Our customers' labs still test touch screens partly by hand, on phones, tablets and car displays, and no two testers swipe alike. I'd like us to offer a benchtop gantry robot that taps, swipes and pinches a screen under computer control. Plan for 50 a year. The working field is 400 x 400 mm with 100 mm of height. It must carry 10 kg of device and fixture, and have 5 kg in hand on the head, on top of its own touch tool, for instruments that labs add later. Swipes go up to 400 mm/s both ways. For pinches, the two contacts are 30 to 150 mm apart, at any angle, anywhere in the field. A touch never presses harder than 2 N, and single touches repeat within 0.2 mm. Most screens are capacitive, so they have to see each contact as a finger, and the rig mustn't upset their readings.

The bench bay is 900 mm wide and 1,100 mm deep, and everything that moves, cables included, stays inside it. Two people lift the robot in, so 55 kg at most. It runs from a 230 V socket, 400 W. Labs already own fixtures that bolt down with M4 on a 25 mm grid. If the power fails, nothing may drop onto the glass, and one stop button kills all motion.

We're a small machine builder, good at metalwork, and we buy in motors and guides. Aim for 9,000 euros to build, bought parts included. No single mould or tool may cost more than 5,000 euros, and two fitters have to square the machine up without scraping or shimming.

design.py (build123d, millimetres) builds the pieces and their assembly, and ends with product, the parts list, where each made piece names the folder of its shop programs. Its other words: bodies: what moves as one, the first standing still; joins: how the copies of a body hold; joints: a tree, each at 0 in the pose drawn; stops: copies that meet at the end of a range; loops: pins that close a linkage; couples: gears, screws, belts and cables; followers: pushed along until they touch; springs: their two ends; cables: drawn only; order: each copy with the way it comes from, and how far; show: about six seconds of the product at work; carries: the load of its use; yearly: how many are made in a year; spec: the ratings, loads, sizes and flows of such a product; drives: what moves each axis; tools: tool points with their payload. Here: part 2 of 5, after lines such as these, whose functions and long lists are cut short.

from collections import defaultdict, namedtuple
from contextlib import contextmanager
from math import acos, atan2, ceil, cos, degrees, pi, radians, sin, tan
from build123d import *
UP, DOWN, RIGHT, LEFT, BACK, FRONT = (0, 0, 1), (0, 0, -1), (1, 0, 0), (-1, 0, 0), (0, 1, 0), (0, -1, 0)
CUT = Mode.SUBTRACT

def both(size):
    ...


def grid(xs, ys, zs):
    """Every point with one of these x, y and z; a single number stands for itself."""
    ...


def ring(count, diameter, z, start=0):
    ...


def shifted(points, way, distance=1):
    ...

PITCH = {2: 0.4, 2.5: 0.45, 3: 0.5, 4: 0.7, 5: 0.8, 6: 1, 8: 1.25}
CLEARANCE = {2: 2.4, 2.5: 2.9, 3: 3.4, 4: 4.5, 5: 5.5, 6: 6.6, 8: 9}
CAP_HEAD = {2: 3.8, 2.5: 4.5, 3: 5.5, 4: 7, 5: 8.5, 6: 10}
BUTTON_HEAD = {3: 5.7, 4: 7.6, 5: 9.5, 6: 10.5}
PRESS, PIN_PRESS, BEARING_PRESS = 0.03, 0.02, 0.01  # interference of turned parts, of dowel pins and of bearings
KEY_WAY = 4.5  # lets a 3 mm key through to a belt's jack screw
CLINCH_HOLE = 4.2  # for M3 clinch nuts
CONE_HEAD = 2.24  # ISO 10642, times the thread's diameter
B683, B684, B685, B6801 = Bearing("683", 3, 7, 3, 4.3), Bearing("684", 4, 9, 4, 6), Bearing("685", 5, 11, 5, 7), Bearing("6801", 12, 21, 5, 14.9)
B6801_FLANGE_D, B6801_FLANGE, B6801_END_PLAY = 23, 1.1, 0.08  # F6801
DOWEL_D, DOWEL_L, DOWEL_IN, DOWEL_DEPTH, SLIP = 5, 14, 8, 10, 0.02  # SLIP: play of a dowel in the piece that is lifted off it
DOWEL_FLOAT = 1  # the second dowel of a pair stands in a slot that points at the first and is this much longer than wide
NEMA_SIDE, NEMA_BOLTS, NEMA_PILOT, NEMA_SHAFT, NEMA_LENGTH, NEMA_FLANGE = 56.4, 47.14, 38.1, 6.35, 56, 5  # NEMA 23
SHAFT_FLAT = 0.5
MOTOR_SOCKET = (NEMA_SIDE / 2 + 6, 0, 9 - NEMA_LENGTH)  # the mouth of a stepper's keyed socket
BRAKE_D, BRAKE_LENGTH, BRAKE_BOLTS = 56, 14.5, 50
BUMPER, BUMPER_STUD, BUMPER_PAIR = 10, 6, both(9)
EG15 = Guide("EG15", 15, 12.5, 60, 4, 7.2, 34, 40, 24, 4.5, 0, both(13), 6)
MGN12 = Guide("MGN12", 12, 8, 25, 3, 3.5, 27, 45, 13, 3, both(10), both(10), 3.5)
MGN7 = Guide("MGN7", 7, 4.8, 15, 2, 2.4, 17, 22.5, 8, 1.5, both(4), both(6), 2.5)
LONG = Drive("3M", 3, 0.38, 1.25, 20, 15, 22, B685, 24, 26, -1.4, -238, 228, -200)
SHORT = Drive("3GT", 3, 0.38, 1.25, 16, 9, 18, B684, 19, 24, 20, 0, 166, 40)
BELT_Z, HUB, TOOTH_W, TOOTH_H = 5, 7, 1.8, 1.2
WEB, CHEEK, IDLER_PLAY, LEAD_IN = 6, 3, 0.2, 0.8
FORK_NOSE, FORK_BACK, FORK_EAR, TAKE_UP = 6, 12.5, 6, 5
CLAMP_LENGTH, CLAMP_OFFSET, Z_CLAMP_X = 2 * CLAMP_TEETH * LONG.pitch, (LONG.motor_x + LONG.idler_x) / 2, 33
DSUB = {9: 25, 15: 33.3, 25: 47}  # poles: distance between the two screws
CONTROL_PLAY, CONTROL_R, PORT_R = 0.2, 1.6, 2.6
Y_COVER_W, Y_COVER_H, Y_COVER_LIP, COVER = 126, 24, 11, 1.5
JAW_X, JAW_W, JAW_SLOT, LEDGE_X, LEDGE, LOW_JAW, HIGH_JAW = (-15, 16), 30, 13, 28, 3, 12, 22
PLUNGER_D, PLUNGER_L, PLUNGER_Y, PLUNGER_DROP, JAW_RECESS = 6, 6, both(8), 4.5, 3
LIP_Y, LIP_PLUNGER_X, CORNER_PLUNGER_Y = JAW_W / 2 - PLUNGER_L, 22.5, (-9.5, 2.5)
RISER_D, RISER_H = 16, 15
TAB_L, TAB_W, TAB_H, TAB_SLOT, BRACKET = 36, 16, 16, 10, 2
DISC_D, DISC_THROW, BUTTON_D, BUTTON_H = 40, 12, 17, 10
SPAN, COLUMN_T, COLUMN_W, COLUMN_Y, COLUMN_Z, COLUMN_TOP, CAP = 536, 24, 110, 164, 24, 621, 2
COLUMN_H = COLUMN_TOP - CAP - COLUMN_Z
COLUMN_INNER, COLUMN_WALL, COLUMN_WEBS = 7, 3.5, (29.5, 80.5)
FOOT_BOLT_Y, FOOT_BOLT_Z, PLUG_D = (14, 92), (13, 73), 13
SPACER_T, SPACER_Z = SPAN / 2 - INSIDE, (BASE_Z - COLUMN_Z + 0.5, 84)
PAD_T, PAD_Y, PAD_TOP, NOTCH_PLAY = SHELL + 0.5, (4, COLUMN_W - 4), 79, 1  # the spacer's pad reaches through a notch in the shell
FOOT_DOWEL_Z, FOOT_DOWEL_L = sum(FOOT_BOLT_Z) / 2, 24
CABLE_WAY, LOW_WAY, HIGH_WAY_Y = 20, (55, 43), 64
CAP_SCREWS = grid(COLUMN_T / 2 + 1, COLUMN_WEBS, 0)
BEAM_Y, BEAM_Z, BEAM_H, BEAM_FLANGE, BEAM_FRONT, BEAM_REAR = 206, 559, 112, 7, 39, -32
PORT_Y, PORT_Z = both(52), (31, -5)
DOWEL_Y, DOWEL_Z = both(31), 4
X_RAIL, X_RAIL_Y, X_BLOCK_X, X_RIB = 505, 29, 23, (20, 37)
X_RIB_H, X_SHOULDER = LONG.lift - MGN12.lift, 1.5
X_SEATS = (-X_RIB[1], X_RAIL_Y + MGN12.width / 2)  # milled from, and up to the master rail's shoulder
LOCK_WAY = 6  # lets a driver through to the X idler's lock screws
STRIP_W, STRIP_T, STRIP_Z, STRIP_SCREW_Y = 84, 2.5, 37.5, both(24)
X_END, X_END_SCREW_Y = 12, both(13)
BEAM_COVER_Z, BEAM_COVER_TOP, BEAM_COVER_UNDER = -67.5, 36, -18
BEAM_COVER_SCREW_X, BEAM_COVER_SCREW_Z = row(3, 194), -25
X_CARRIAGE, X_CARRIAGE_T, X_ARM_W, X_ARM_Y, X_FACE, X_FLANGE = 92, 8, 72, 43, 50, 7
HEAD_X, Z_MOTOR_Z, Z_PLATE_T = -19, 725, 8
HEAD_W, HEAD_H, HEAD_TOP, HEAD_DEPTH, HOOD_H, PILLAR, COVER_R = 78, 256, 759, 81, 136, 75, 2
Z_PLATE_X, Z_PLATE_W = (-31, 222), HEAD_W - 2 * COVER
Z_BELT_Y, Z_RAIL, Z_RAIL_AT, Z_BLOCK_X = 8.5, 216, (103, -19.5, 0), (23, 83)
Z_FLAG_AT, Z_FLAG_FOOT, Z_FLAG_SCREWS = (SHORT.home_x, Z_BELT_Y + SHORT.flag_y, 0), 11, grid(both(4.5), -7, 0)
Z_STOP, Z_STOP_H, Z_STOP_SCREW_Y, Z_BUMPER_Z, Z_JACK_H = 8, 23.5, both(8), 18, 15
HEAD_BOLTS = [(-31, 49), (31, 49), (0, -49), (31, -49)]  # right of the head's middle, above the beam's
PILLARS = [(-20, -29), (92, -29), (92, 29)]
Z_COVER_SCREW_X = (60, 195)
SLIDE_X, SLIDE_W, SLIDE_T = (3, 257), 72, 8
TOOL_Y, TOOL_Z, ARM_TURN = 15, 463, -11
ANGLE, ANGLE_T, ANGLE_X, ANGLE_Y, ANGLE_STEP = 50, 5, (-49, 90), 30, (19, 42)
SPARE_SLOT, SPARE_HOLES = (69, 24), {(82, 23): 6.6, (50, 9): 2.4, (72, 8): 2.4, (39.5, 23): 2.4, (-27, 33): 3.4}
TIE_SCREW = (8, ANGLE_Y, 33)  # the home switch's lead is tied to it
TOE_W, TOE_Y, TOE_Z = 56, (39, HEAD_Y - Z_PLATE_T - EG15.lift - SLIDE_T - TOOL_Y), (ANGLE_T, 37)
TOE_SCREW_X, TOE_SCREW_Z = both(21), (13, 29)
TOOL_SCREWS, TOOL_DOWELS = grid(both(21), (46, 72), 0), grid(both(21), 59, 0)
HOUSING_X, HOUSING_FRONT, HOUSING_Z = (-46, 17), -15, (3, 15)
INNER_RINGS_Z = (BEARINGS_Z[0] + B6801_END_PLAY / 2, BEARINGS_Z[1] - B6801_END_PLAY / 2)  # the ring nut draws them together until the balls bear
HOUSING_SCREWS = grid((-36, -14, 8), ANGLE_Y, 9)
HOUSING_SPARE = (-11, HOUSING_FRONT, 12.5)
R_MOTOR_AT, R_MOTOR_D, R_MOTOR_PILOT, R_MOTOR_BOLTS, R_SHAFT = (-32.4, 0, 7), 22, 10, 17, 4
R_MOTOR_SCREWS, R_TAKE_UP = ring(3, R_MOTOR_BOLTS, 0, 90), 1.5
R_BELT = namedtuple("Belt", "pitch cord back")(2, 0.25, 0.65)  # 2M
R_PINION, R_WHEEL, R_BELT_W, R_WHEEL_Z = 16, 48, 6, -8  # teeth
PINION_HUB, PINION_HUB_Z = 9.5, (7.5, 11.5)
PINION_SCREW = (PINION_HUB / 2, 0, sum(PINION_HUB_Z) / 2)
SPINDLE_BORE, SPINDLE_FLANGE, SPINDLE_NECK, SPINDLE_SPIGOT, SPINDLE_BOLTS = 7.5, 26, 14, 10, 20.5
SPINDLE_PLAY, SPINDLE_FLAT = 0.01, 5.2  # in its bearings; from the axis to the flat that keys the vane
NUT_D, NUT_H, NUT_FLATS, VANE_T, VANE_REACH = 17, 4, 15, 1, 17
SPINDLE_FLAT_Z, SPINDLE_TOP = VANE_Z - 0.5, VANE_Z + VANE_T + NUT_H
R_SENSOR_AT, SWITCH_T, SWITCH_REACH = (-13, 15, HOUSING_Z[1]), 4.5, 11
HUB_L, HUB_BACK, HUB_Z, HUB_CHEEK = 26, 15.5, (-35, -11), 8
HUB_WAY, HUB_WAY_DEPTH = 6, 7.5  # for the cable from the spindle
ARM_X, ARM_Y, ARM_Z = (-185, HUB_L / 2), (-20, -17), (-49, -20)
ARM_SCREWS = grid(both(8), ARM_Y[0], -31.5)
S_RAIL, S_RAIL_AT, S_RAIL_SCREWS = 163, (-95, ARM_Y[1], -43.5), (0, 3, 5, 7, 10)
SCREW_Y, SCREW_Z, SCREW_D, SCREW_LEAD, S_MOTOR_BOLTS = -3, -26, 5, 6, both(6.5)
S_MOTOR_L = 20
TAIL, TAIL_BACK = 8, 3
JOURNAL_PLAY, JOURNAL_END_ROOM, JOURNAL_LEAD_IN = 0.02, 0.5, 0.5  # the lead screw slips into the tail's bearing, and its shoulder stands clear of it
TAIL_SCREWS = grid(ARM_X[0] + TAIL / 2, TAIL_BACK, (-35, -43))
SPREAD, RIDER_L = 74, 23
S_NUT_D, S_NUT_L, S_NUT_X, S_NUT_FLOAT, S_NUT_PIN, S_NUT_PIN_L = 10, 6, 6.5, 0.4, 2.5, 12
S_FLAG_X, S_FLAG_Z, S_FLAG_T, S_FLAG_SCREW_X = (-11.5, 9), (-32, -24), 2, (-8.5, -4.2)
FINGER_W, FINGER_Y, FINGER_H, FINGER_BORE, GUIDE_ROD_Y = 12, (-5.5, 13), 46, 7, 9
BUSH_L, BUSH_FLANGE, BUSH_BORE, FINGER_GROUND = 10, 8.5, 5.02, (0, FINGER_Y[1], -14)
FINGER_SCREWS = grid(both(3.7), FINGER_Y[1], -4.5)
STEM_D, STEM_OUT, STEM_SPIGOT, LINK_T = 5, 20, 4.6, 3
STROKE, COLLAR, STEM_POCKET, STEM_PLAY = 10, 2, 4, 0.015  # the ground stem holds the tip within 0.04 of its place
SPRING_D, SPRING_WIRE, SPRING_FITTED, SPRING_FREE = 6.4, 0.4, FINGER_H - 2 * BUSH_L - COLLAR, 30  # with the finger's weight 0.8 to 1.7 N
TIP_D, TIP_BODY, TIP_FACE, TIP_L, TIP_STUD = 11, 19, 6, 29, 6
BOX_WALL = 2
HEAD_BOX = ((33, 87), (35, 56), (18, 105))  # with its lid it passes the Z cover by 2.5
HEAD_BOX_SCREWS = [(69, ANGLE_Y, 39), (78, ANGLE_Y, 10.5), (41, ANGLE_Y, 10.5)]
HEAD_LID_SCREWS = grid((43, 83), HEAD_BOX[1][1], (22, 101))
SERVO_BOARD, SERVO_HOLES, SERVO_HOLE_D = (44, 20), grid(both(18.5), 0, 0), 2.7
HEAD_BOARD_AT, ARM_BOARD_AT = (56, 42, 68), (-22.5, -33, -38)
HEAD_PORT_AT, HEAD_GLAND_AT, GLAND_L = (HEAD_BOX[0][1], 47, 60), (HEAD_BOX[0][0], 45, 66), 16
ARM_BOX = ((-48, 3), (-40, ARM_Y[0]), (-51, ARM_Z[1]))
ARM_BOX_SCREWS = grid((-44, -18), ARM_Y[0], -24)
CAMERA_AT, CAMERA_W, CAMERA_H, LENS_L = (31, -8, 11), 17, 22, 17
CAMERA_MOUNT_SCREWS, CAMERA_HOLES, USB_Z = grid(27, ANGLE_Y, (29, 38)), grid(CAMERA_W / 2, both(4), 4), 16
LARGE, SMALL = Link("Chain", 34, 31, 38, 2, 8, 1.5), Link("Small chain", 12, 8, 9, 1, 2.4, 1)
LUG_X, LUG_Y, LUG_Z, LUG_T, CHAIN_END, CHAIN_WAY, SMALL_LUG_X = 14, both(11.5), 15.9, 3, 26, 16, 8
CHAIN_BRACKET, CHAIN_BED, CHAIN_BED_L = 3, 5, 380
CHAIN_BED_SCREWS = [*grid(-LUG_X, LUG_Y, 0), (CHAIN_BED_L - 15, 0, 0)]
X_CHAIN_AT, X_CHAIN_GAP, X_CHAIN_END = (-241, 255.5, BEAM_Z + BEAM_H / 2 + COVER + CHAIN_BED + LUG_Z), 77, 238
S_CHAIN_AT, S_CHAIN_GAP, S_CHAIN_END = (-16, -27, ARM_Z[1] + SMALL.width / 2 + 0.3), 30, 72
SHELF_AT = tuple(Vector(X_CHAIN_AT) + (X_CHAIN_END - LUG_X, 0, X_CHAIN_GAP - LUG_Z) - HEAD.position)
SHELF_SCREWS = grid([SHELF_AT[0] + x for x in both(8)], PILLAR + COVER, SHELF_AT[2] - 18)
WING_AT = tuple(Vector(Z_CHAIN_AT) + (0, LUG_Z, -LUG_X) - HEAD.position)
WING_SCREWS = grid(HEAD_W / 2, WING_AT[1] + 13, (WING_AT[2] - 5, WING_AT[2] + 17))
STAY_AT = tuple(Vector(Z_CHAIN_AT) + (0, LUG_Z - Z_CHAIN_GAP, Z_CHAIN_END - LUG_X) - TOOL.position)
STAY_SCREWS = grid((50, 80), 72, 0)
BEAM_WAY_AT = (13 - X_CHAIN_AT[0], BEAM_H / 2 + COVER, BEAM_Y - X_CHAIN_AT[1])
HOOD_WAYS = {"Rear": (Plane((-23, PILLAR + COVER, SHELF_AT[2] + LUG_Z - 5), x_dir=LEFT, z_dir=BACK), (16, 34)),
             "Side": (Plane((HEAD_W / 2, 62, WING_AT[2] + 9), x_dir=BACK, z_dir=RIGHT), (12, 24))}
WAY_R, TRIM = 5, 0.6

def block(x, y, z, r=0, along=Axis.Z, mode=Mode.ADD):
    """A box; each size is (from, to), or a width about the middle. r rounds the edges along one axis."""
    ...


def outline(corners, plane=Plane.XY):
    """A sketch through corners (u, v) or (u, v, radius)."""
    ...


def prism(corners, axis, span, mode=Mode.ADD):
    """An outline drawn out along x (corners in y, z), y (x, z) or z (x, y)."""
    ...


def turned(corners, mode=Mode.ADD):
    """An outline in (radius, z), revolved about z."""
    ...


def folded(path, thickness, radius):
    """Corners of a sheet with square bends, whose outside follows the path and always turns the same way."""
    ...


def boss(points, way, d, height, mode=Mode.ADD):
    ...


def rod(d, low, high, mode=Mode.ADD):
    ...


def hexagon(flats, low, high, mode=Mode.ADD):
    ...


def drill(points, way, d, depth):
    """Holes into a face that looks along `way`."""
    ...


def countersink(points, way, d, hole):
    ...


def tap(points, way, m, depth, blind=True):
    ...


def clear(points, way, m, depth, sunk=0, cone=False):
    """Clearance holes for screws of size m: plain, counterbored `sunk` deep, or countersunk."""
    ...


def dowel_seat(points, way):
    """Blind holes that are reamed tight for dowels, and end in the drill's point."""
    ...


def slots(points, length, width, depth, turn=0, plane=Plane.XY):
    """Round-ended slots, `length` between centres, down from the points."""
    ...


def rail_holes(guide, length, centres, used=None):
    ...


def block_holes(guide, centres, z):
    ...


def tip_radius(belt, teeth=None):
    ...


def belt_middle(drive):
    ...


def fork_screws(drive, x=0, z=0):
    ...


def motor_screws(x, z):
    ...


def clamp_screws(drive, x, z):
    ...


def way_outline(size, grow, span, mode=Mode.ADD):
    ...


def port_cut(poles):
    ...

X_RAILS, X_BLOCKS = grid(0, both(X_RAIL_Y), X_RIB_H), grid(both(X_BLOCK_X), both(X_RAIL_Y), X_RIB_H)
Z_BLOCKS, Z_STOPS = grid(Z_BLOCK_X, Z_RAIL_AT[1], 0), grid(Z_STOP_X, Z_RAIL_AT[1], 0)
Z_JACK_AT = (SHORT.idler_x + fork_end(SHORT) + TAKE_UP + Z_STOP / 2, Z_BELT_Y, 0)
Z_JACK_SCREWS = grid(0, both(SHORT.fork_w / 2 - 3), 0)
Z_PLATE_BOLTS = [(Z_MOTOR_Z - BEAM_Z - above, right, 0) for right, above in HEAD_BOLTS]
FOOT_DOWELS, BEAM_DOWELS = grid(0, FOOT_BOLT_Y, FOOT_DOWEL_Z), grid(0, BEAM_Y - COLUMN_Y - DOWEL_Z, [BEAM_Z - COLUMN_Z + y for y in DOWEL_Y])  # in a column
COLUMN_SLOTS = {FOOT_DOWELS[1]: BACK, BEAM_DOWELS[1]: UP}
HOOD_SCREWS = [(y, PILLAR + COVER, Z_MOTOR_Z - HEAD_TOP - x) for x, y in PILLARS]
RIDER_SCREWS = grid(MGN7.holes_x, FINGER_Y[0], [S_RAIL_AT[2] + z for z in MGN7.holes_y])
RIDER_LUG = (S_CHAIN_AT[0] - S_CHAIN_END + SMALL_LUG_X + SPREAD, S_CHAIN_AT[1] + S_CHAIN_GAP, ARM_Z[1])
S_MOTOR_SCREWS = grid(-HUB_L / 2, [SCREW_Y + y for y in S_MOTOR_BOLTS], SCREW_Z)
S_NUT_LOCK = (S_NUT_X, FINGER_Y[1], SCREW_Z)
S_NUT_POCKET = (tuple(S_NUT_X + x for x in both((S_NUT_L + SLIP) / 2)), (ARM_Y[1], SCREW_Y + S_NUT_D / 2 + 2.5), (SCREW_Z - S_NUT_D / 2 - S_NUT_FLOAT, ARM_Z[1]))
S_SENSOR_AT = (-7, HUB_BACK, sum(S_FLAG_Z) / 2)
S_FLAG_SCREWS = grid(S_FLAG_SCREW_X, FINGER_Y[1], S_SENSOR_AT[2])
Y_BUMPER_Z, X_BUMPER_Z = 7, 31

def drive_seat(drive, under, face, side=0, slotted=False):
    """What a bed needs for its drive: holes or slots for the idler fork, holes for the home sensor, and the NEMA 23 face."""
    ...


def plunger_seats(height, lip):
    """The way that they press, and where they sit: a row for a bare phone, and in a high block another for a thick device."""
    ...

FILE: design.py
def make_stop_block(height=LOW_JAW, lip=False):
    """The device lies on the ledge, and spring plungers press on its edge; their collars carry that load.
    A block with a lip takes a corner, and is pushed up to it along its slot: two that face each other take up 26, more than the grid's step."""
    with BuildPart() as jaw:
        block((JAW_X[0], LEDGE_X), JAW_W, (0, height), 2)
        block((JAW_X[1], 2 * LEDGE_X), (-JAW_W, LIP_Y if lip else JAW_W), (LEDGE, height), 3, mode=CUT)
        slots([(0, 0, height)], JAW_SLOT, CLEARANCE[4], height, 90)
        slots([(0, 0, height)], JAW_SLOT, 9, height - LOW_JAW + JAW_RECESS, 90)
        for way, seats in plunger_seats(height, lip).items():
            tap(seats, way, PLUNGER_D, PLUNGER_L + 1, blind=False)
            drill(seats, way, PLUNGER_D - PITCH[PLUNGER_D], PLUNGER_L + 3)
    return jaw.part


def make_corner_block():
    return make_stop_block(lip=True)


def make_clamp_block():
    return make_stop_block(HIGH_JAW, lip=True)


def make_clamp_riser():
    with BuildPart() as riser:
        rod(RISER_D, 0, RISER_H)
        chamfer(riser.edges().filter_by(GeomType.CIRCLE), 0.5)
        clear([(0, 0, RISER_H)], UP, 4, RISER_H)
    return riser.part


def make_clamp_finger():
    with BuildPart() as finger:
        prism(folded([(-TAB_L / 2, 0), (TAB_L / 2, 0), (TAB_L / 2, TAB_H)], BRACKET, BRACKET), "y", both(TAB_W / 2))
        fillet(finger.edges().filter_by(Axis.Z).group_by(Axis.X)[0] + finger.edges().filter_by(Axis.X).group_by(Axis.Z)[-1], 2)
        slots([(-1, 0, BRACKET)], TAB_SLOT + 4, CLEARANCE[4], BRACKET)
    return finger.part


def make_support_disc():
    with BuildPart() as disc:
        rod(DISC_D, 0, LEDGE)
        clear([(-DISC_THROW, 0, LEDGE)], UP, 4, LEDGE, cone=True)
    return disc.part


def make_round_stop():
    with BuildPart() as stop:
        rod(BUTTON_D, 0, BUTTON_H)
        chamfer(stop.edges().filter_by(GeomType.CIRCLE), 0.5)
        clear([(0, 0, BUTTON_H)], UP, 4, BUTTON_H, cone=True)
    return stop.part


# ================================================================ bridge and X axis
COLUMN_OUTLINE = [(0, 0, 0.5), (COLUMN_T, 0, 3), (COLUMN_T, COLUMN_W, 3), (0, COLUMN_W, 0.5)]


def column_section():
    """Three cells, of which the middle one carries the harness; x = 0 is the inner face."""
    with BuildSketch(mode=Mode.PRIVATE) as section:
        add(outline(COLUMN_OUTLINE))
        with Locations((COLUMN_INNER, COLUMN_WALL)):
            Rectangle(COLUMN_T - COLUMN_INNER - COLUMN_WALL, COLUMN_W - 2 * COLUMN_WALL, align=Align.MIN, mode=CUT)
        with Locations(*((COLUMN_T / 2, y) for y in COLUMN_WEBS)):
            Rectangle(COLUMN_T, 6)
        with Locations(*((0, y) for y in COLUMN_WEBS)):
            Rectangle(5, 5, mode=CUT)
        fillet([v for v in section.vertices() if 1 < v.X < COLUMN_T - 1 and 1 < v.Y < COLUMN_W - 1], 0.8)
    return section.sketch


def make_right_column():
    beam_y, beam_z = BEAM_Y - COLUMN_Y, BEAM_Z - COLUMN_Z
    low = grid(COLUMN_T, FOOT_BOLT_Y, FOOT_BOLT_Z)
    high = grid(COLUMN_T, [beam_y - z for z in PORT_Z], [beam_z + y for y in PORT_Y])
    with BuildPart() as column:
        extrude(column_section(), COLUMN_H)
        clear(low, RIGHT, 6, COLUMN_T)
        clear(high, RIGHT, 5, COLUMN_T)
        drill(low + high, RIGHT, PLUG_D, COLUMN_WALL)
        drill([FOOT_DOWELS[0], BEAM_DOWELS[0]], LEFT, DOWEL_D + SLIP, COLUMN_INNER)
        for centre, way in COLUMN_SLOTS.items():
            slots([(0, 0, 0)], DOWEL_FLOAT, DOWEL_D + SLIP, COLUMN_INNER, plane=Plane(centre, x_dir=way, z_dir=LEFT))
        drill([(0, *LOW_WAY), (0, HIGH_WAY_Y, beam_z)], LEFT, CABLE_WAY, COLUMN_INNER)
        tap(shifted(CAP_SCREWS, UP, COLUMN_H), UP, 3, 8)
    return column.part


def make_left_column():
    with BuildPart() as column:
        add(make_right_column())
        mirror(about=Plane.YZ, mode=Mode.REPLACE)
        drill([(-COLUMN_T, BEAM_Y - COLUMN_Y - belt_middle(LONG), BEAM_Z - COLUMN_Z)], LEFT, KEY_WAY, COLUMN_T)
    return column.part


def make_column_cap():
    with BuildPart() as cap:
        prism(COLUMN_OUTLINE, "z", (-CAP, 0))
        clear(CAP_SCREWS, UP, 3, CAP, cone=True)
    return cap.part


def make_column_spacer():
    """The column stands against x = 0, and the pad bears on the cross members; both faces are masked from the paint."""
    with BuildPart() as spacer:
        block((PAD_T - SPACER_T, 0), (0, COLUMN_W), SPACER_Z, 2, Axis.X)
        block((-SPACER_T, 0), PAD_Y, (SPACER_Z[0], PAD_TOP), 2, Axis.X)
        clear(grid(0, FOOT_BOLT_Y, FOOT_BOLT_Z), RIGHT, 6, SPACER_T)
        drill(grid(0, FOOT_BOLT_Y, FOOT_DOWEL_Z), RIGHT, DOWEL_D + SLIP, SPACER_T)
        drill([(0, *LOW_WAY)], RIGHT, CABLE_WAY + 5, SPACER_T)  # clears the column's grommet
    return spacer.part


def make_left_column_spacer():
    with BuildPart() as spacer:
        add(make_column_spacer())
        mirror(about=Plane.YZ, mode=Mode.REPLACE)
    return spacer.part


def beam_section():
    """An H: rails and belt lie in front of the web, motor and cables behind it. In (y, z) of the X drive."""
    out, inside, swell = BEAM_H / 2, BEAM_H / 2 - BEAM_FLANGE, PORT_Y[1] - 4.5
    rib = [(X_RIB[0], 0, 0.5), (X_RIB[0], X_RIB_H + X_SHOULDER, 0.5), (X_RIB[1], X_RIB_H + X_SHOULDER, 0.5), (X_RIB[1], 0, 2)]
    flange = [(swell, 0, 2), (swell, BEAM_FRONT - 4, 1), (inside, BEAM_FRONT - 2, 1), (inside, BEAM_FRONT, 0.5), (out, BEAM_FRONT, 1.5),
              (out, BEAM_REAR, 0.5), (inside + 1, BEAM_REAR, 0.5), (inside + 1, -14, 1), (swell, -11, 1), (swell, -WEB, 2)]
    half = rib + flange
    return outline(half + [(-y, z, r) for y, z, r in reversed(half)], Plane.YZ)


def make_beam():
    """Both rail seats, the shoulder under the lower rail and the two ends are milled in one set-up."""
    with BuildPart() as beam:
        extrude(beam_section(), SPAN / 2, both=True)
        block(SPAN, X_SEATS, (X_RIB_H, X_RIB_H + X_SHOULDER), mode=CUT)
        drive_seat(LONG, WEB, WEB, slotted=True)
        tap(rail_holes(MGN12, X_RAIL, X_RAILS), UP, 3, 8)
        clear(grid(both((SPAN - X_END) / 2), X_END_SCREW_Y, -WEB), DOWN, 4, WEB, cone=True)
        for side in both(1):
            tap(grid(side * SPAN / 2, PORT_Y, PORT_Z), (side, 0, 0), 5, 15)
            dowel_seat(grid(side * SPAN / 2, DOWEL_Y, DOWEL_Z), (side, 0, 0))
            tap(grid(BEAM_COVER_SCREW_X, side * BEAM_H / 2, BEAM_COVER_SCREW_Z), (0, side, 0), 3, BEAM_FLANGE)
    return beam.part


def strip_section():
    """Two fine grooves mark the screw lines."""
    grooves = [p for y in reversed(STRIP_SCREW_Y) for p in ((y + 0.6, STRIP_T), (y, STRIP_T - 0.4), (y - 0.6, STRIP_T))]
    y = STRIP_W / 2
    return outline([(-y, 0, 0.5), (y, 0, 0.5), (y, STRIP_T, 0.5), *grooves, (-y, STRIP_T, 0.5)], Plane.YZ)


def make_beam_strip():
    with BuildPart() as strip:
        extrude(strip_section(), SPAN / 2 - 0.5, both=True)
        clear(grid(both((SPAN - X_END) / 2), STRIP_SCREW_Y, STRIP_T), UP, 3, STRIP_T)
    return strip.part


def make_beam_cover():
    y = BEAM_H / 2 + COVER
    lug_x, chain_z = LUG_X - X_CHAIN_AT[0], BEAM_Y - X_CHAIN_AT[1]
    with BuildPart() as cover:
        prism(folded([(-y, BEAM_COVER_TOP), (-y, BEAM_COVER_Z), (y, BEAM_COVER_Z), (y, BEAM_COVER_UNDER)], COVER, COVER), "x", both(SPAN / 2 - 0.5))
        clear(grid(BEAM_COVER_SCREW_X, y, BEAM_COVER_SCREW_Z), BACK, 3, 2 * y)
        drill([(-X_CHAIN_AT[0] - u, -y, chain_z + v) for u, v, _ in CHAIN_BED_SCREWS], FRONT, CLINCH_HOLE, COVER)
        drill([BEAM_WAY_AT], BACK, CABLE_WAY, COVER)
        slots(fork_screws(LONG, LONG.idler_x, BEAM_COVER_Z + COVER), TAKE_UP, LOCK_WAY, COVER)
        block((lug_x - 16, lug_x + 9), (-y, 0), (chain_z - CHAIN_WAY / 2, chain_z + CHAIN_WAY / 2), 4, Axis.Y, CUT)  # cable way
    return cover.part


def make_chain_bed():
    """The X chain lies on it, high enough for its loop to pass over the right column"""
    with BuildPart() as bed:
        block((-CHAIN_END, CHAIN_BED_L), LARGE.width, (-CHAIN_BED, 0), 2)
        block((-2 * CHAIN_END, 2), CHAIN_WAY - 1, (-CHAIN_BED, 0), 4, mode=CUT)
        clear(CHAIN_BED_SCREWS[:2], UP, 3, CHAIN_BED)
        clear(CHAIN_BED_SCREWS[2:], UP, 3, CHAIN_BED, cone=True)
    return bed.part


def make_x_end_block():
    """Stands between the beam's ribs. It carries the strip, the jack screw, and two bumpers on its -x face."""
    leg, wing, neck = X_RIB[0] - 1, STRIP_SCREW_Y[1] + 6, X_RIB_H + 11
    half = [(leg, 0), (leg, neck, 5), (wing, neck), (wing, STRIP_Z)]
    with BuildPart() as end:
        prism(half + [(-y, *rest) for y, *rest in reversed(half)], "x", both(X_END / 2))
        tap(grid(0, X_END_SCREW_Y, 0), DOWN, 4, 8)
        tap(grid(0, STRIP_SCREW_Y, STRIP_Z), UP, 3, 7)
        tap(grid(X_END / 2, BUMPER_PAIR, X_BUMPER_Z), RIGHT, 4, X_END)
        clear([(X_END / 2, 0, belt_middle(LONG))], RIGHT, 4, X_END, sunk=X_END / 2)
    return end.part


def make_x_carriage():
    """Runs behind the strip; its two arms reach out through the slots above and below it."""
    top = LONG.lift + X_CARRIAGE_T
    with BuildPart() as carriage:
        block(X_CARRIAGE, X_CARRIAGE, (LONG.lift, top))
        for side in both(1):
            block(X_ARM_W, (side * X_ARM_Y, side * X_CARRIAGE / 2), (top, X_FACE))
            block(X_ARM_W, (side * X_ARM_Y, side * (BEAM_H / 2 - 1)), (X_FACE - X_FLANGE, X_FACE))
        clear(block_holes(MGN12, X_BLOCKS, top) + clamp_screws(LONG, CLAMP_OFFSET, top), UP, 3, X_CARRIAGE_T, sunk=3)
        tap([(-right, -above, X_FACE) for right, above in HEAD_BOLTS], UP, 4, X_FLANGE)
    return carriage.part

# ================================================================ head and Z axis
def make_z_plate():
    with BuildPart() as plate:
        block(Z_PLATE_X, Z_PLATE_W, (-Z_PLATE_T, 0), 2)
        drive_seat(SHORT, Z_PLATE_T, Z_PLATE_T, Z_BELT_Y)
        tap(rail_holes(EG15, Z_RAIL, [Z_RAIL_AT]) + [(x, y, 0) for x, y in PILLARS], UP, 4, Z_PLATE_T)
        for stop in Z_STOPS:
            tap(shifted(grid(0, Z_STOP_SCREW_Y, 0), stop), UP, 3, Z_PLATE_T)
        tap(shifted(Z_JACK_SCREWS, Z_JACK_AT), UP, 3, Z_PLATE_T)
        clear(Z_PLATE_BOLTS, UP, 4, Z_PLATE_T, sunk=4.5)
        for side in both(1):
            tap(grid(Z_COVER_SCREW_X, side * Z_PLATE_W / 2, -Z_PLATE_T / 2), (0, side, 0), 3, 6)
    return plate.part


def make_z_stop():
    with BuildPart() as stop:
        block(Z_STOP, 25, (0, Z_STOP_H))
        clear(grid(0, Z_STOP_SCREW_Y, Z_STOP_H), UP, 3, Z_STOP_H, sunk=4.5)
        tap([(Z_STOP / 2, 0, Z_BUMPER_Z)], RIGHT, 4, Z_STOP)
    return stop.part


def make_z_jack_block():
    with BuildPart() as jack:
        block(Z_STOP, SHORT.fork_w, (0, Z_JACK_H))
        clear(Z_JACK_SCREWS, DOWN, 3, Z_JACK_H)
        clear([(Z_STOP / 2, 0, belt_middle(SHORT))], RIGHT, 4, Z_STOP)
    return jack.part


def make_z_slide():
    with BuildPart() as slide:
        block(SLIDE_X, SLIDE_W, (0, SLIDE_T), 2)
        block((102, 210), 36, (0, SLIDE_T), 10, mode=CUT)
        clear(block_holes(EG15, Z_BLOCKS, SLIDE_T), UP, 4, SLIDE_T)
        clear(shifted(clamp_screws(SHORT, Z_CLAMP_X, SLIDE_T), BACK, Z_BELT_Y), UP, 3, SLIDE_T, sunk=3)
        clear(grid([Z_MOTOR_Z - TOOL_Z - z for z in TOE_SCREW_Z], TOE_SCREW_X, SLIDE_T), UP, 4, SLIDE_T)
        tap(shifted(Z_FLAG_SCREWS, Z_FLAG_AT), DOWN, 3, SLIDE_T)
    return slide.part


def make_z_foot():
    """The slide's tool face: four M4 and two 3 mm dowels, looking down."""
    with BuildPart() as foot:
        block(TOE_W, TOE_Y, TOE_Z, 2)
        block(28, (TOE_Y[0] + 6, TOE_Y[1] - 6), (TOE_Z[0] + 5, TOE_Z[1]), 7, mode=CUT)
        tap(shifted(TOOL_SCREWS, UP, ANGLE_T), DOWN, 4, 9)
        drill(shifted(TOOL_DOWELS, UP, ANGLE_T), DOWN, 3 - PIN_PRESS, 6)
        tap(grid(TOE_SCREW_X, TOE_Y[1], TOE_SCREW_Z), BACK, 4, 10)
    return foot.part


def head_shell(face, height):
    """A face at y, with two sides and a top that are bent toward the seam at y = 0."""
    x, bend, out = HEAD_W / 2, COVER + COVER_R, 1 if face > 0 else -1
    seam, flat = 0.2 * out, face - out * (bend + 1)
    prism(folded([(-x, seam), (-x, face), (x, face), (x, seam)], COVER, COVER_R), "z", (-height, -bend - 1))
    prism(folded([(face, -height), (face, 0), (seam, 0)], COVER, COVER_R), "x", both(x - bend - 1))
    block(HEAD_W - 2 * COVER - 0.8, (seam, flat), (-COVER, 0))
    for side in both(1):
        block((side * x, side * (x - COVER)), (seam, flat), (-height, 0))


def make_z_cover():
    with BuildPart() as cover:
        head_shell(-HEAD_DEPTH, HEAD_H)
        clear(grid(HEAD_W / 2, -Z_PLATE_T / 2, [Z_MOTOR_Z - HEAD_TOP - x for x in Z_COVER_SCREW_X]), RIGHT, 3, HEAD_W)
    return cover.part


def make_motor_hood():
    with BuildPart() as hood:
        head_shell(PILLAR + COVER, HOOD_H)
        clear(HOOD_SCREWS, BACK, 4, COVER)
        drill(SHELF_SCREWS, BACK, CLINCH_HOLE, COVER)
        drill(WING_SCREWS, RIGHT, CLINCH_HOLE, COVER)
        for plane, size in HOOD_WAYS.values():
            with Locations(plane):
                way_outline(size, TRIM, (-COVER, 0), CUT)
    return hood.part


def make_x_chain_shelf():
    x, y, z = SHELF_AT
    with BuildPart() as shelf:
        prism(folded([(PILLAR + COVER, z - 26), (PILLAR + COVER, z), (y + LARGE.width / 2, z)], CHAIN_BRACKET, CHAIN_BRACKET), "x", (x - 14, x + 14))
        clear(SHELF_SCREWS, FRONT, 3, CHAIN_BRACKET)
        tap(grid(x, [y + v for v in LUG_Y], z), UP, 3, CHAIN_BRACKET)
    return shelf.part


def make_z_chain_wing():
    x, y, z = WING_AT
    with BuildPart() as wing:
        prism(folded([(HEAD_W / 2, y + 18), (HEAD_W / 2, y), (x + LARGE.width / 2 + 2, y)], CHAIN_BRACKET, CHAIN_BRACKET), "z", (z - 13, z + 25))
        fillet(wing.edges().filter_by(Axis.Y).group_by(Axis.X)[-1], 4)
        clear(WING_SCREWS, LEFT, 3, CHAIN_BRACKET)
        tap(grid([x + v for v in LUG_Y], y, z), FRONT, 3, CHAIN_BRACKET)
        block((x - 7, x + 7), (y, y + CHAIN_BRACKET), (z - 7, z + 15), 4, Axis.Y, CUT)  # cable way
    return wing.part


def make_z_chain_stay():
    x, y, z = STAY_AT
    with BuildPart() as stay:
        prism(folded([(64, ANGLE_T), (y + CHAIN_BRACKET, ANGLE_T), (y + CHAIN_BRACKET, z + 7)], CHAIN_BRACKET, CHAIN_BRACKET), "x", (x - LARGE.width / 2, ANGLE_X[1]))
        tap(shifted(STAY_SCREWS, UP, ANGLE_T), DOWN, 3, CHAIN_BRACKET)
        tap(grid([x + v for v in LUG_Y], y, z), FRONT, 3, CHAIN_BRACKET)
    return stay.part


# ================================================================ tool
def make_tool_bracket():
    with BuildPart() as bracket:
        block(ANGLE_X, (ANGLE_Y, ANGLE_Y + ANGLE), (0, ANGLE_T))
        block(ANGLE_X, (ANGLE_Y, ANGLE_Y + ANGLE_T), (0, ANGLE))
        prism([(ANGLE_X[0], ANGLE_STEP[1]), (*ANGLE_STEP, 5), (ANGLE_STEP[0], ANGLE), (ANGLE_X[0], ANGLE)], "y", (ANGLE_Y, ANGLE_Y + ANGLE_T), CUT)
        clear(TOOL_SCREWS, DOWN, 4, ANGLE_T, cone=True)
        clear(STAY_SCREWS, DOWN, 3, ANGLE_T, cone=True)
        drill(TOOL_DOWELS, DOWN, 3.05, ANGLE_T)
        clear(HOUSING_SCREWS + HEAD_BOX_SCREWS, FRONT, 3, ANGLE_T)
        tap([*CAMERA_MOUNT_SCREWS, TIE_SCREW], FRONT, 3, ANGLE_T)
        slots([(*SPARE_SLOT, -ANGLE_Y)], 5, 11, ANGLE_T, 0, Plane.XZ)
        for (x, z), d in SPARE_HOLES.items():
            drill([(x, ANGLE_Y, z)], FRONT, d, ANGLE_T)
    return bracket.part


def make_rotary_housing():
    """One bore takes both flanged bearings. The motor slides in slots, to tension the belt."""
    (left, right), (low, high) = HOUSING_X, HOUSING_Z
    with BuildPart() as housing:
        prism([(left, HOUSING_FRONT, 10), (right, HOUSING_FRONT, 2), (right, ANGLE_Y), (left, ANGLE_Y)], "z", HOUSING_Z)
        rod(B6801.outside - BEARING_PRESS, low, high, CUT)
        for z, way in ((low, DOWN), (high, UP)):
            countersink([(0, 0, z)], way, B6801.outside + 0.6, B6801.outside - BEARING_PRESS)
        slots([(*R_MOTOR_AT[:2], high)], R_TAKE_UP, R_MOTOR_D + 0.5, high - R_MOTOR_AT[2])
        slots([R_MOTOR_AT], R_TAKE_UP, R_MOTOR_PILOT + 0.5, high)
        slots(shifted(R_MOTOR_SCREWS, R_MOTOR_AT), R_TAKE_UP, CLEARANCE[2], high)
        tap(HOUSING_SCREWS, BACK, 3, 8)
        tap([R_SENSOR_AT], UP, 2, 5)
        tap([HOUSING_SPARE], FRONT, 2, 4)
    return housing.part


def make_spindle():
    """Hollow for the arm's cable, and a slip fit in its bearings. Its top is threaded M12 x 1."""
    seat, neck, flange = (B6801.bore - SPINDLE_PLAY) / 2, SPINDLE_NECK / 2 - 0.02, SPINDLE_FLANGE / 2
    spigot, foot = SPINDLE_SPIGOT / 2 - 0.02, HUB_Z[1]
    with BuildPart() as spindle:
        turned([(0, foot - 2), (spigot - 0.4, foot - 2), (spigot, foot - 1.6), (spigot, foot), (flange, foot), (flange, R_WHEEL_Z), (neck, R_WHEEL_Z),
                (neck, INNER_RINGS_Z[0]), (seat, INNER_RINGS_Z[0]), (seat, SPINDLE_TOP - 0.7), (seat - 0.7, SPINDLE_TOP), (0, SPINDLE_TOP)])
        rod(SPINDLE_BORE, foot - 2, SPINDLE_TOP, CUT)
        block(2 * seat, (-seat, -SPINDLE_FLAT), (SPINDLE_FLAT_Z, SPINDLE_TOP), mode=CUT)
        clear(ring(4, SPINDLE_BOLTS, foot, 45), DOWN, 2.5, R_WHEEL_Z - foot)
    return spindle.part


def make_bearing_spacer():
    """Between the inner rings, so that the ring nut clamps them and not the balls.
    For preload it is faced 0.01 shorter than their gap, measured in its housing with the end play taken up"""
    return make_tube(B6801.land - 0.2, B6801.bore + 0.1, INNER_RINGS_Z[1] - INNER_RINGS_Z[0] - 2 * B6801.width)


def make_ring_nut():
    """M12 x 1. Its nose bears on the bearing's inner ring alone."""
    with BuildPart() as nut:
        rod(SPINDLE_NECK + 0.4, 0, 1)
        rod(NUT_D, 1, NUT_H)
        for side in both(1):
            block(NUT_D, (side * NUT_FLATS / 2, side * NUT_D), (NUT_H - 1.5, NUT_H), mode=CUT)
        rod(B6801.bore, 0, NUT_H, CUT)
    return nut.part


def make_home_vane():
    """A half disc, keyed to the spindle's flat. It covers the switch on one side of R's zero only, so the switch tells the way home.
    Both ends of the turn lie at its other edge, so within 10 degrees of them the controller stores which end it is"""
    edge = degrees(atan2(R_SENSOR_AT[1], R_SENSOR_AT[0] + SWITCH_REACH))
    with BuildPart() as vane:
        with BuildSketch():
            Circle(VANE_REACH)
            Rectangle(2 * VANE_REACH, VANE_REACH, rotation=edge, align=(Align.CENTER, Align.MIN), mode=CUT)
            Circle((NUT_D + 1) / 2)
            Circle(B6801.bore / 2 + 0.1, mode=CUT)
            with Locations((0, -SPINDLE_FLAT - 0.05)):
                Rectangle(8, 2, align=(Align.CENTER, Align.MAX))
        extrude(amount=VANE_T)
    return vane.part


def stem_pocket():
    """A finger's stem rises into it and stops on its floor."""
    drill([(0, 0, HUB_Z[0])], DOWN, STEM_D + 0.5, STEM_POCKET)


def make_arm_hub():
    low, high = HUB_Z
    with BuildPart() as hub:
        block(HUB_L, (ARM_Y[1], HUB_BACK), HUB_Z)
        block(HUB_L, ARM_Y, (ARM_Z[1], high))  # the arm's top edge lies against this ledge
        block(HUB_L, (FINGER_Y[1], HUB_BACK), (low - HUB_CHEEK, low))  # the fixed finger is screwed to this cheek from behind
        block((-HUB_L / 2, -FINGER_W / 2), (FINGER_Y[0], 2), (low - 2, low))  # and lies against this ledge
        clear(shifted(FINGER_SCREWS, UP, low), FRONT, 2, HUB_BACK - FINGER_Y[1])
        drill([(0, 0, high)], UP, SPINDLE_SPIGOT, 2.5)
        slots([(0, ARM_Y[0] / 2, high)], -ARM_Y[0], HUB_WAY, HUB_WAY_DEPTH, 90)
        tap(ring(4, SPINDLE_BOLTS, high, 45), UP, 2.5, 5)
        stem_pocket()
        drill([(HUB_L / 2, SCREW_Y, SCREW_Z)], RIGHT, SCREW_D + 0.8, HUB_L)
        drill([(HUB_L / 2, SCREW_Y, SCREW_Z)], RIGHT, 8.1, 2)
        clear(S_MOTOR_SCREWS, LEFT, 2, HUB_L, sunk=9)
        tap(shifted(ARM_SCREWS, BACK, ARM_Y[1] - ARM_Y[0]), FRONT, 3, 6)
        tap([S_SENSOR_AT], BACK, 2, 4.5)
    return hub.part


def make_arm():
    (left, right), (low, high) = ARM_X, ARM_Z
    thick = ARM_Y[1] - ARM_Y[0]
    with BuildPart() as arm:
        prism([(left, low, 2), (right - 14, low), (right, low + 12), (right, high), (left + 4, high), (left, high - 4)], "y", ARM_Y)
        clear(ARM_SCREWS, FRONT, 3, thick, cone=True)
        tap(rail_holes(MGN7, S_RAIL, [S_RAIL_AT], S_RAIL_SCREWS), BACK, 2, thick)
        tap(shifted(TAIL_SCREWS, BACK, ARM_Y[1] - TAIL_BACK), BACK, 2.5, thick)
        clear(ARM_BOX_SCREWS, FRONT, 2, thick)
    return arm.part


def make_arm_tail():
    """Bears the lead screw's far end, and ends the rider's travel."""
    face, low, high = ARM_X[0] + TAIL, ARM_Z[0] + 2, ARM_Z[1] - 1
    with BuildPart() as tail:
        prism([(ARM_Y[1], low), (TAIL_BACK, low, 1), (TAIL_BACK, high, 4), (-8, high, 4), (ARM_Y[1], high - 4)], "x", (ARM_X[0], face))
        drill([(face, SCREW_Y, SCREW_Z)], RIGHT, 5.5, TAIL)
        drill([(face, SCREW_Y, SCREW_Z)], RIGHT, B683.outside - BEARING_PRESS, B683.width)
        countersink([(face, SCREW_Y, SCREW_Z)], RIGHT, B683.outside + 0.6, B683.outside - BEARING_PRESS)
        clear(TAIL_SCREWS, BACK, 2.5, TAIL_BACK - ARM_Y[1], sunk=2.8)
    return tail.part


def make_rider():
    """Carries the moving finger on the small rail. The lead screw's nut is a close fit lengthwise in its pocket, and floats sideways."""
    front = ARM_Y[1] + MGN7.lift
    with BuildPart() as rider:
        block(RIDER_L, (front, FINGER_Y[1]), (HUB_Z[0], ARM_Z[1]))
        block(RIDER_L, (front, FINGER_Y[0]), (S_RAIL_AT[2] - MGN7.block_w / 2 - 1, HUB_Z[0]))
        drill([(RIDER_L / 2, SCREW_Y, SCREW_Z)], RIGHT, SCREW_D + 2 * S_NUT_FLOAT, RIDER_L)
        block(*S_NUT_POCKET, 2, mode=CUT)
        drill([S_NUT_LOCK], BACK, S_NUT_PIN - PIN_PRESS, FINGER_Y[1] - SCREW_Y)  # a pin in its keyway keeps the nut from turning
        stem_pocket()
        clear([(0, GUIDE_ROD_Y, ARM_Z[1])], UP, 3, ARM_Z[1] - HUB_Z[0], sunk=5)
        tap(S_FLAG_SCREWS, BACK, 2, 4)
        clear(RIDER_SCREWS, BACK, 2, FINGER_Y[0] - front, sunk=2.5)
        tap([RIDER_LUG], UP, 2, 4.5)
    return rider.part


def make_rider_flag():
    """The steel target of the spread axis's home switch, 0.5 from its face; it trips 2.5 before the rider meets the hub"""
    with BuildPart() as flag:
        block(S_FLAG_X, (FINGER_Y[1], FINGER_Y[1] + S_FLAG_T), S_FLAG_Z, 1, Axis.Y)
        clear(S_FLAG_SCREWS, FRONT, 2, S_FLAG_T)
    return flag.part


def make_finger_body():
    with BuildPart() as body:
        block(FINGER_W, FINGER_Y, (-FINGER_H, 0))
        rod(FINGER_BORE, -FINGER_H, 0, CUT)  # H7
        rod(BUSH_FLANGE + 1, -1, 0, CUT)
        rod(BUSH_FLANGE + 1, -FINGER_H, 1 - FINGER_H, CUT)
        tap([(0, GUIDE_ROD_Y, 0)], UP, 3, 7.5)
        tap([FINGER_GROUND, *FINGER_SCREWS], BACK, 2, 5)
        drill([(0, GUIDE_ROD_Y, -FINGER_H)], DOWN, 2.7, 2 * STROKE + 1)
    return body.part


def make_finger_bush():
    """Reamed over size, since the bore closes as the bush is pressed in, the second one over the stem."""
    r = (FINGER_BORE + PRESS) / 2
    with BuildPart() as bush:
        turned([(0, 0), (BUSH_FLANGE / 2, 0), (BUSH_FLANGE / 2, 1), (r, 1), (r, BUSH_L - 0.6), (r - 0.3, BUSH_L), (0, BUSH_L)])
        rod(BUSH_BORE, 0, BUSH_L, CUT)
    return bush.part


def make_finger_stem(stock=0):
    """The collar rests on the lower bush; the link is pressed on the spigot, and a tip screws into it. stock: left for grinding."""
    r, spigot, collar = (STEM_D - STEM_PLAY) / 2 + stock, (STEM_SPIGOT + PRESS) / 2 + stock, FINGER_BORE / 2 - 0.2
    seat, top = STEM_OUT + BUSH_L, STEM_OUT + FINGER_H + STEM_POCKET - STROKE
    with BuildPart() as stem:
        turned([(0, 0), (spigot - 0.1, 0), (spigot, 0.3), (spigot, LINK_T), (r, LINK_T), (r, seat), (collar, seat), (collar, seat + COLLAR),
                (r, seat + COLLAR), (r, top - 0.4), (r - 0.4, top), (0, top)])
        tap([(0, 0, 0)], DOWN, 3, TIP_STUD + 1)
    return stem.part


def make_finger_link():
    """Ties the stem to the guide rod, which keeps it from turning."""
    with BuildPart() as link:
        rod(8, 0, LINK_T)
        block(5.5, (0, GUIDE_ROD_Y + 3), (0, LINK_T), 2.5)
        rod(STEM_SPIGOT, 0, LINK_T, CUT)
        drill([(0, GUIDE_ROD_Y, 0)], DOWN, 2.5 - PIN_PRESS, LINK_T)
    return link.part


def make_touch_tip():
    body, face = TIP_D / 2, TIP_FACE / 2
    with BuildPart() as tip:
        turned([(0, -TIP_L), (face - 0.4, -TIP_L), (face, 0.4 - TIP_L), (face, -TIP_BODY - 2.5), (body, -TIP_BODY), (body, -0.6), (body - 0.6, 0),
                (1.15, 0), (1.15, 1), (1.5, 1), (1.5, TIP_STUD - 0.4), (1.1, TIP_STUD), (0, TIP_STUD)])  # M3 stud with a relief
    return tip.part


def make_head_box():
    """Open to the back; it holds the R motor's servo board and the tool cable's D-sub socket."""
    (left, right), (front, back), (low, high) = HEAD_BOX
    x, y, z = HEAD_BOARD_AT
    board_screws = [(x, y, z + u) for u, _, _ in SERVO_HOLES]
    screws = shifted(HEAD_BOX_SCREWS, BACK, ANGLE_T)
    with BuildPart() as box:
        block(*HEAD_BOX, 3, Axis.Y)
        block((left + BOX_WALL, right - 2 * BOX_WALL), (front + BOX_WALL, back), (low + BOX_WALL, high - BOX_WALL), 1, Axis.Y, CUT)
        block((left + 3, right - 4), (front, front + 11), (ANGLE_T + 1, low))
        boss(HEAD_LID_SCREWS, FRONT, 6.5, back - front - 1)
        boss(board_screws, FRONT, 6, y - front - 1)
        boss(screws[:1], BACK, 7.5, 9)
        drill(screws, FRONT, 2.3, 9)
        drill(HEAD_LID_SCREWS + board_screws, BACK, 1.7, 5.5)
        with Locations(HEAD_PORT_AT):
            block((-2 * BOX_WALL, 0), *reversed(port_cut(25)), PORT_R, Axis.X, CUT)
            clear(grid(0, 0, both(DSUB[25] / 2)), RIGHT, 3, 2 * BOX_WALL)
        boss([HEAD_GLAND_AT], LEFT, 12, GLAND_L)
        drill(shifted([HEAD_GLAND_AT], LEFT, GLAND_L), LEFT, SPINDLE_BORE, GLAND_L + BOX_WALL)
        block((left, left + BOX_WALL), (44, 54), (HEAD_GLAND_AT[2] + 8, HEAD_GLAND_AT[2] + 10.5), mode=CUT)  # for the ribbon
    return box.part


def make_head_box_lid():
    back = HEAD_BOX[1][1]
    with BuildPart() as lid:
        block(HEAD_BOX[0], (back, back + COVER), HEAD_BOX[2], 3, Axis.Y)
        clear(HEAD_LID_SCREWS, FRONT, 2, COVER)
    return lid.part


def make_arm_box():
    """The arm closes its back. It holds the spread motor's servo board, and the small chain starts on its roof."""
    (left, right), (front, back), (low, high) = ARM_BOX
    board_screws = shifted(SERVO_HOLES, ARM_BOARD_AT)
    lug = [(S_CHAIN_AT[0] + SMALL_LUG_X, S_CHAIN_AT[1], high)]
    with BuildPart() as box:
        block(*ARM_BOX)
        fillet([e for e in box.edges() if e.center().Y < back - 1], 2.5)
        block((left + BOX_WALL, right - BOX_WALL), (front + BOX_WALL, back), (low + BOX_WALL, high - BOX_WALL), 1, Axis.Y, CUT)
        boss(ARM_BOX_SCREWS, FRONT, 6, back - front - 1.5)
        boss(board_screws, FRONT, 6, ARM_BOARD_AT[1] - front - 1)
        boss(lug, DOWN, 6, 6)
        drill(ARM_BOX_SCREWS, BACK, 1.7, 7.5)
        drill(board_screws, BACK, 1.7, 5.5)
        drill(lug, UP, 1.7, 6)
        block((right - BOX_WALL, right), (-31, -24), (-42, -27), 2, Axis.X, CUT)  # cable ways
        block((right - 7, right - BOX_WALL), (-33, -23), (high - BOX_WALL - 1, high), 1, mode=CUT)
    return box.part


def make_camera_mount():
    side, face = CAMERA_AT[0] + CAMERA_W / 2, ANGLE_Y - 5
    with BuildPart() as mount:
        block((20, 37), (face, ANGLE_Y), (9, 58), 1.5, Axis.Y)
        prism([(side, -16), (side + 4, -16, 1), (side + 4, ANGLE_Y), (24, ANGLE_Y), (24, face), (side - 6, 0.7), (side, 0.7)], "z", (9, 20))
        with Locations(HEAD_BOX_SCREWS[2]):
            block(7.5, (-3, 0), 7.5, mode=CUT)  # clears that screw's head
        clear(shifted(CAMERA_MOUNT_SCREWS, FRONT, 5), FRONT, 3, 5, cone=True)
        clear(shifted(CAMERA_HOLES, CAMERA_AT), LEFT, 2, 4)
    return mount.part


def make_finger_spring():
    return make_tube(SPRING_D, SPRING_D - 2 * SPRING_WIRE, SPRING_FITTED)


# ================================================================ bought parts
def make_screw(kind, m, length):
    """The head's bearing face lies on z = 0, and the shank points down."""
    shank = [(0, -length), (0.4 * m, -length), (m / 2, 0.1 * m - length)]
    with BuildPart() as screw:
        if kind == "Cap":
            top, r = m, CAP_HEAD[m] / 2
            turned(shank + [(m / 2, 0), (r, 0), (r, 0.9 * m), (r - 0.08 * m, top), (0, top)])
        elif kind == "Button":
            top, r = 0.55 * m, BUTTON_HEAD[m] / 2
            turned(shank + [(m / 2, 0), (r, 0), (r, 0.1 * m), (0.78 * r, 0.4 * m, 0.8 * m), (0.42 * r, top), (0, top)])
        elif kind == "Countersunk":
            top, r = 0, CONE_HEAD * m / 2
            turned(shank + [(m / 2, m / 2 - r), (r, 0), (0, 0)])
        elif kind == "Tapping":
            top, r = 0.8 * m, 0.95 * m
            turned([(0, -length), (0.1 * m, -length), (m / 2, 0.8 * m - length), (m / 2, 0), (r, 0), (r, top, 0.4 * m), (0, top)])
        else:
            top = 0
            turned(shank + [(m / 2, 0), (0, 0)])
        hexagon({"Cap": 0.8, "Set": 0.5}.get(kind, 0.62) * m, top - 0.4 * m, top, CUT)
    return screw.part


def make_nut(m, flats, height):
    with BuildPart() as nut:
        hexagon(flats, 0, height)
        rod(m, 0, height, CUT)
    return nut.part


def make_tube(outside, bore, length):
    with BuildPart() as tube:
        rod(outside, 0, length)
        rod(bore, 0, length, CUT)
    return tube.part


def make_clinch_nut():
    with BuildPart() as nut:
        turned([(1.5, -0.9), (2.1, -0.9), (2.1, 0), (3.15, 0), (3.15, 1.5), (1.5, 1.5)])
    return nut.part


def make_dowel(d, length):
    with BuildPart() as dowel:
        rod(d, 0, length)
        chamfer(dowel.edges().filter_by(GeomType.CIRCLE), d / 10)
    return dowel.part


def make_spacer(m, flats, length, stud=6):
    with BuildPart() as spacer:
        hexagon(flats, 0, length)
        rod(m, -stud, 0)
        drill([(0, 0, length)], UP, m, min(8, length - 1))
    return spacer.part


def make_inner_ring(bearing):
    return make_tube(bearing.land, bearing.bore, bearing.width)


def make_outer_ring(bearing):
    with BuildPart() as outer:
        rod(bearing.outside, 0, bearing.width)
        if bearing is B6801:
            rod(B6801_FLANGE_D, 0, B6801_FLANGE)
        rod(bearing.land + 0.1, 0, bearing.width, CUT)
    return outer.part


def make_buffer(d, height, m, stud):
    """A rubber foot or bumper on a stud."""
    with BuildPart() as buffer:
        turned([(0, -stud), (m / 2, -stud), (m / 2, 0), (d / 2, 0), (0.45 * d, height, d / 10), (0, height)])
    return buffer.part


def rail_section(guide, play=0):
    y, top, notch = guide.width / 2 + play, guide.height + play, guide.width / 12
    half = [(y, 0), (y, 0.7 * guide.height - notch), (y - notch, 0.7 * guide.height), (y, 0.7 * guide.height + notch), (y, top)]
    return half + [(-u, v) for u, v in reversed(half)]


def make_rail(guide, length):
    with BuildPart() as rail:
        prism(rail_section(guide), "x", both(length / 2))
        clear(rail_holes(guide, length, [(0, 0, guide.height)]), UP, guide.screw, guide.height, sunk=guide.height - guide.seat)
    return rail.part


def make_guide_block(guide):
    with BuildPart() as runner:
        block(guide.block_l, guide.block_w, (guide.gap, guide.lift), 0.8, Axis.X)
        prism(rail_section(guide, 0.03), "x", both(guide.block_l), CUT)
        drill(grid(guide.holes_x, guide.holes_y, guide.lift), UP, guide.screw, guide.depth)
    return runner.part


def make_stepper(braked=False):
    with BuildPart() as stator:
        block(NEMA_SIDE, NEMA_SIDE, (-NEMA_LENGTH, 0), 4)
        with GridLocations(NEMA_SIDE, NEMA_SIDE, 2, 2):
            block(19, 19, (-NEMA_LENGTH, -NEMA_FLANGE), 4.5, mode=CUT)
        rod(NEMA_PILOT, 0, 1.6)
        with Locations(MOTOR_SOCKET):
            block((-6, 0), 16, 9)
            block((-4, 0), 13, 5.5, mode=CUT)
            block((-4, 0), 4, (0, 4.5), mode=CUT)
        drill(motor_screws(0, 0), UP, 4.8, NEMA_FLANGE)
        rod(30.4, -46.1, -9.9, CUT)
        rod(NEMA_SHAFT + 0.06, -NEMA_LENGTH, 2, CUT)
        if braked:
            drill(ring(3, BRAKE_BOLTS, -NEMA_LENGTH), DOWN, 3, 6)
    return stator.part


def flat_shaft(d, low, high, mode=Mode.ADD):
    """A round with its flat toward +x."""
    with BuildPart(mode=Mode.PRIVATE) as shaft:
        rod(d, low, high)
        block((d / 2 - SHAFT_FLAT, d), d, (low, high), mode=CUT)
    add(shaft.part, mode=mode)

def make_stepper_rotor(braked=False):
    with BuildPart() as rotor:
        rod(30, -46, -10)
        rod(NEMA_SHAFT, -NEMA_LENGTH, 2)
        flat_shaft(NEMA_SHAFT, 2, 21)
        if braked:
            flat_shaft(NEMA_SHAFT, -NEMA_LENGTH - 12, -NEMA_LENGTH)
    return rotor.part


def make_brake():
    with BuildPart() as brake:
        rod(BRAKE_D, -BRAKE_LENGTH, 0)
        rod(12.4, -BRAKE_LENGTH, 0, CUT)
        rod(32.4, -5.1, -1.9, CUT)
        clear(ring(3, BRAKE_BOLTS, -BRAKE_LENGTH), DOWN, 3, BRAKE_LENGTH, sunk=4)
    return brake.part


def make_brake_disc():
    with BuildPart() as disc:
        rod(32, -5, -2)
        rod(12, -10, -1)
        flat_shaft(NEMA_SHAFT, -10, -1, CUT)
    return disc.part


def toothed_rim(belt, teeth, low, width, flange=0, thick=1):
    """Teeth for a belt that lies from z = low, between two flanges if their diameter is given."""
    r = tip_radius(belt, teeth)
    rod(2 * r, low - 0.5, low + width + 0.5)
    drill(ring(teeth, 2 * r - belt.pitch / 5, low - 0.5), DOWN, 0.6 * belt.pitch, width + 1)
    if flange:
        boss(grid(0, 0, (low - 0.5 - thick, low + width + 0.5)), UP, flange, thick)


def make_pulley(drive):
    with BuildPart() as pulley:
        toothed_rim(drive, drive.teeth, BELT_Z, drive.width, drive.flange)
        rod(16, -HUB / 2, HUB / 2)
        rod(NEMA_SHAFT, -HUB, 30, CUT)
        boss([(0, 0, 0)], RIGHT, 3, 8, CUT)
    return pulley.part


def make_idler(drive):
    bearing = drive.bearing
    with BuildPart() as idler:
        toothed_rim(drive, drive.teeth, BELT_Z, drive.width, drive.flange)
        rod(bearing.outside - 2, 0, 30, CUT)
        rod(bearing.outside + 0.06, 0, BELT_Z + bearing.width + 0.03, CUT)
        rod(bearing.outside + 0.06, BELT_Z + drive.width - bearing.width - 0.03, 30, CUT)
    return idler.part


def make_idler_hub(drive):
    bearing, end = drive.bearing, CHEEK + IDLER_PLAY / 2
    with BuildPart() as hub:
        rod(bearing.land, end, 2 * belt_middle(drive) - end)
        boss(grid(0, 0, (BELT_Z, BELT_Z + drive.width - bearing.width)), UP, bearing.outside, bearing.width)
        rod(bearing.bore + SLIP, 0, 30, CUT)
    return hub.part


def make_belt(drive, distance, width, teeth=(None, None)):
    """The belt's corded back, round a wheel at the origin and one on +x; without its teeth, and without the cut where a clamp joins its ends"""
    with BuildPart() as belt:
        with BuildSketch():
            for grow, mode in ((drive.back, Mode.ADD), (0.02, CUT)):
                a, b = (tip_radius(drive, n) + grow for n in teeth)
                turn = acos((a - b) / distance)
                p, q = (a * cos(turn), a * sin(turn)), (distance + b * cos(turn), b * sin(turn))
                with BuildLine():
                    Line(p, q)
                    ThreePointArc(q, (distance + b, 0), (q[0], -q[1]))
                    Line((q[0], -q[1]), (p[0], -p[1]))
                    ThreePointArc((p[0], -p[1]), (-a, 0), p)
                make_face(mode=mode)
        extrude(amount=width, dir=UP)
    return belt.part


def make_rotary_pinion():
    """It has no flanges, so it passes the housing and enters the belt from above; the wheel's flanges guide the belt."""
    with BuildPart() as pinion:
        toothed_rim(R_BELT, R_PINION, 1, R_BELT_W)
        rod(PINION_HUB, *PINION_HUB_Z)
        rod(R_SHAFT, 0, PINION_HUB_Z[1], CUT)
        drill([PINION_SCREW], RIGHT, 2, PINION_HUB / 2)
    return pinion.part


def make_rotary_wheel():
    with BuildPart() as wheel:
        toothed_rim(R_BELT, R_WHEEL, 1, R_BELT_W, 34, 0.5)
        rod(SPINDLE_NECK, 0, 8, CUT)
        clear(ring(4, SPINDLE_BOLTS, 8, 45), UP, 2.5, 8, sunk=3)
    return wheel.part


def make_rotary_gearhead():
    with BuildPart() as head:
        rod(R_MOTOR_D, 0, 33)
        rod(R_MOTOR_PILOT, -2, 0)
        rod(R_SHAFT + 0.06, -2, 8, CUT)
        rod(12.2, 7.9, 11.1, CUT)
        drill(R_MOTOR_SCREWS, DOWN, 2, 5)
    return head.part


def make_rotary_output():
    with BuildPart() as shaft:
        rod(12, 8, 11)
        rod(R_SHAFT, -3, 8)
        flat_shaft(R_SHAFT, -15, -3)
    return shaft.part


def make_can(d, length):
    """A small motor's can, or its encoder's cap."""
    with BuildPart() as can:
        turned([(0, 0), (d / 2, 0), (d / 2, length, 0.8), (0, length)])
    return can.part


def make_spread_motor():
    with BuildPart() as motor:
        rod(16, 0, S_MOTOR_L)
        rod(8, -1.5, 0)
        rod(SCREW_D + 0.06, -1.5, 5, CUT)
        rod(9.2, 4.9, 8.1, CUT)
        drill(grid(S_MOTOR_BOLTS, 0, 0), DOWN, 2, 4)
    return motor.part


def make_spread_screw():
    """Its journal is ground to order as a slip fit, so that fitting the tail puts no force on the gearhead."""
    end = ARM_X[0] + TAIL - HUB_L / 2
    r, tip, shoulder = (B683.bore - JOURNAL_PLAY) / 2, end - B683.width - 1, end + JOURNAL_END_ROOM
    with BuildPart() as screw:
        rod(9, 5, 8)
        rod(SCREW_D, end + 1, 5)
        rod(4, shoulder, end + 1)
        turned([(0, tip), (r - JOURNAL_LEAD_IN, tip), (r, tip + JOURNAL_LEAD_IN), (r, shoulder), (0, shoulder)])
    return screw.part
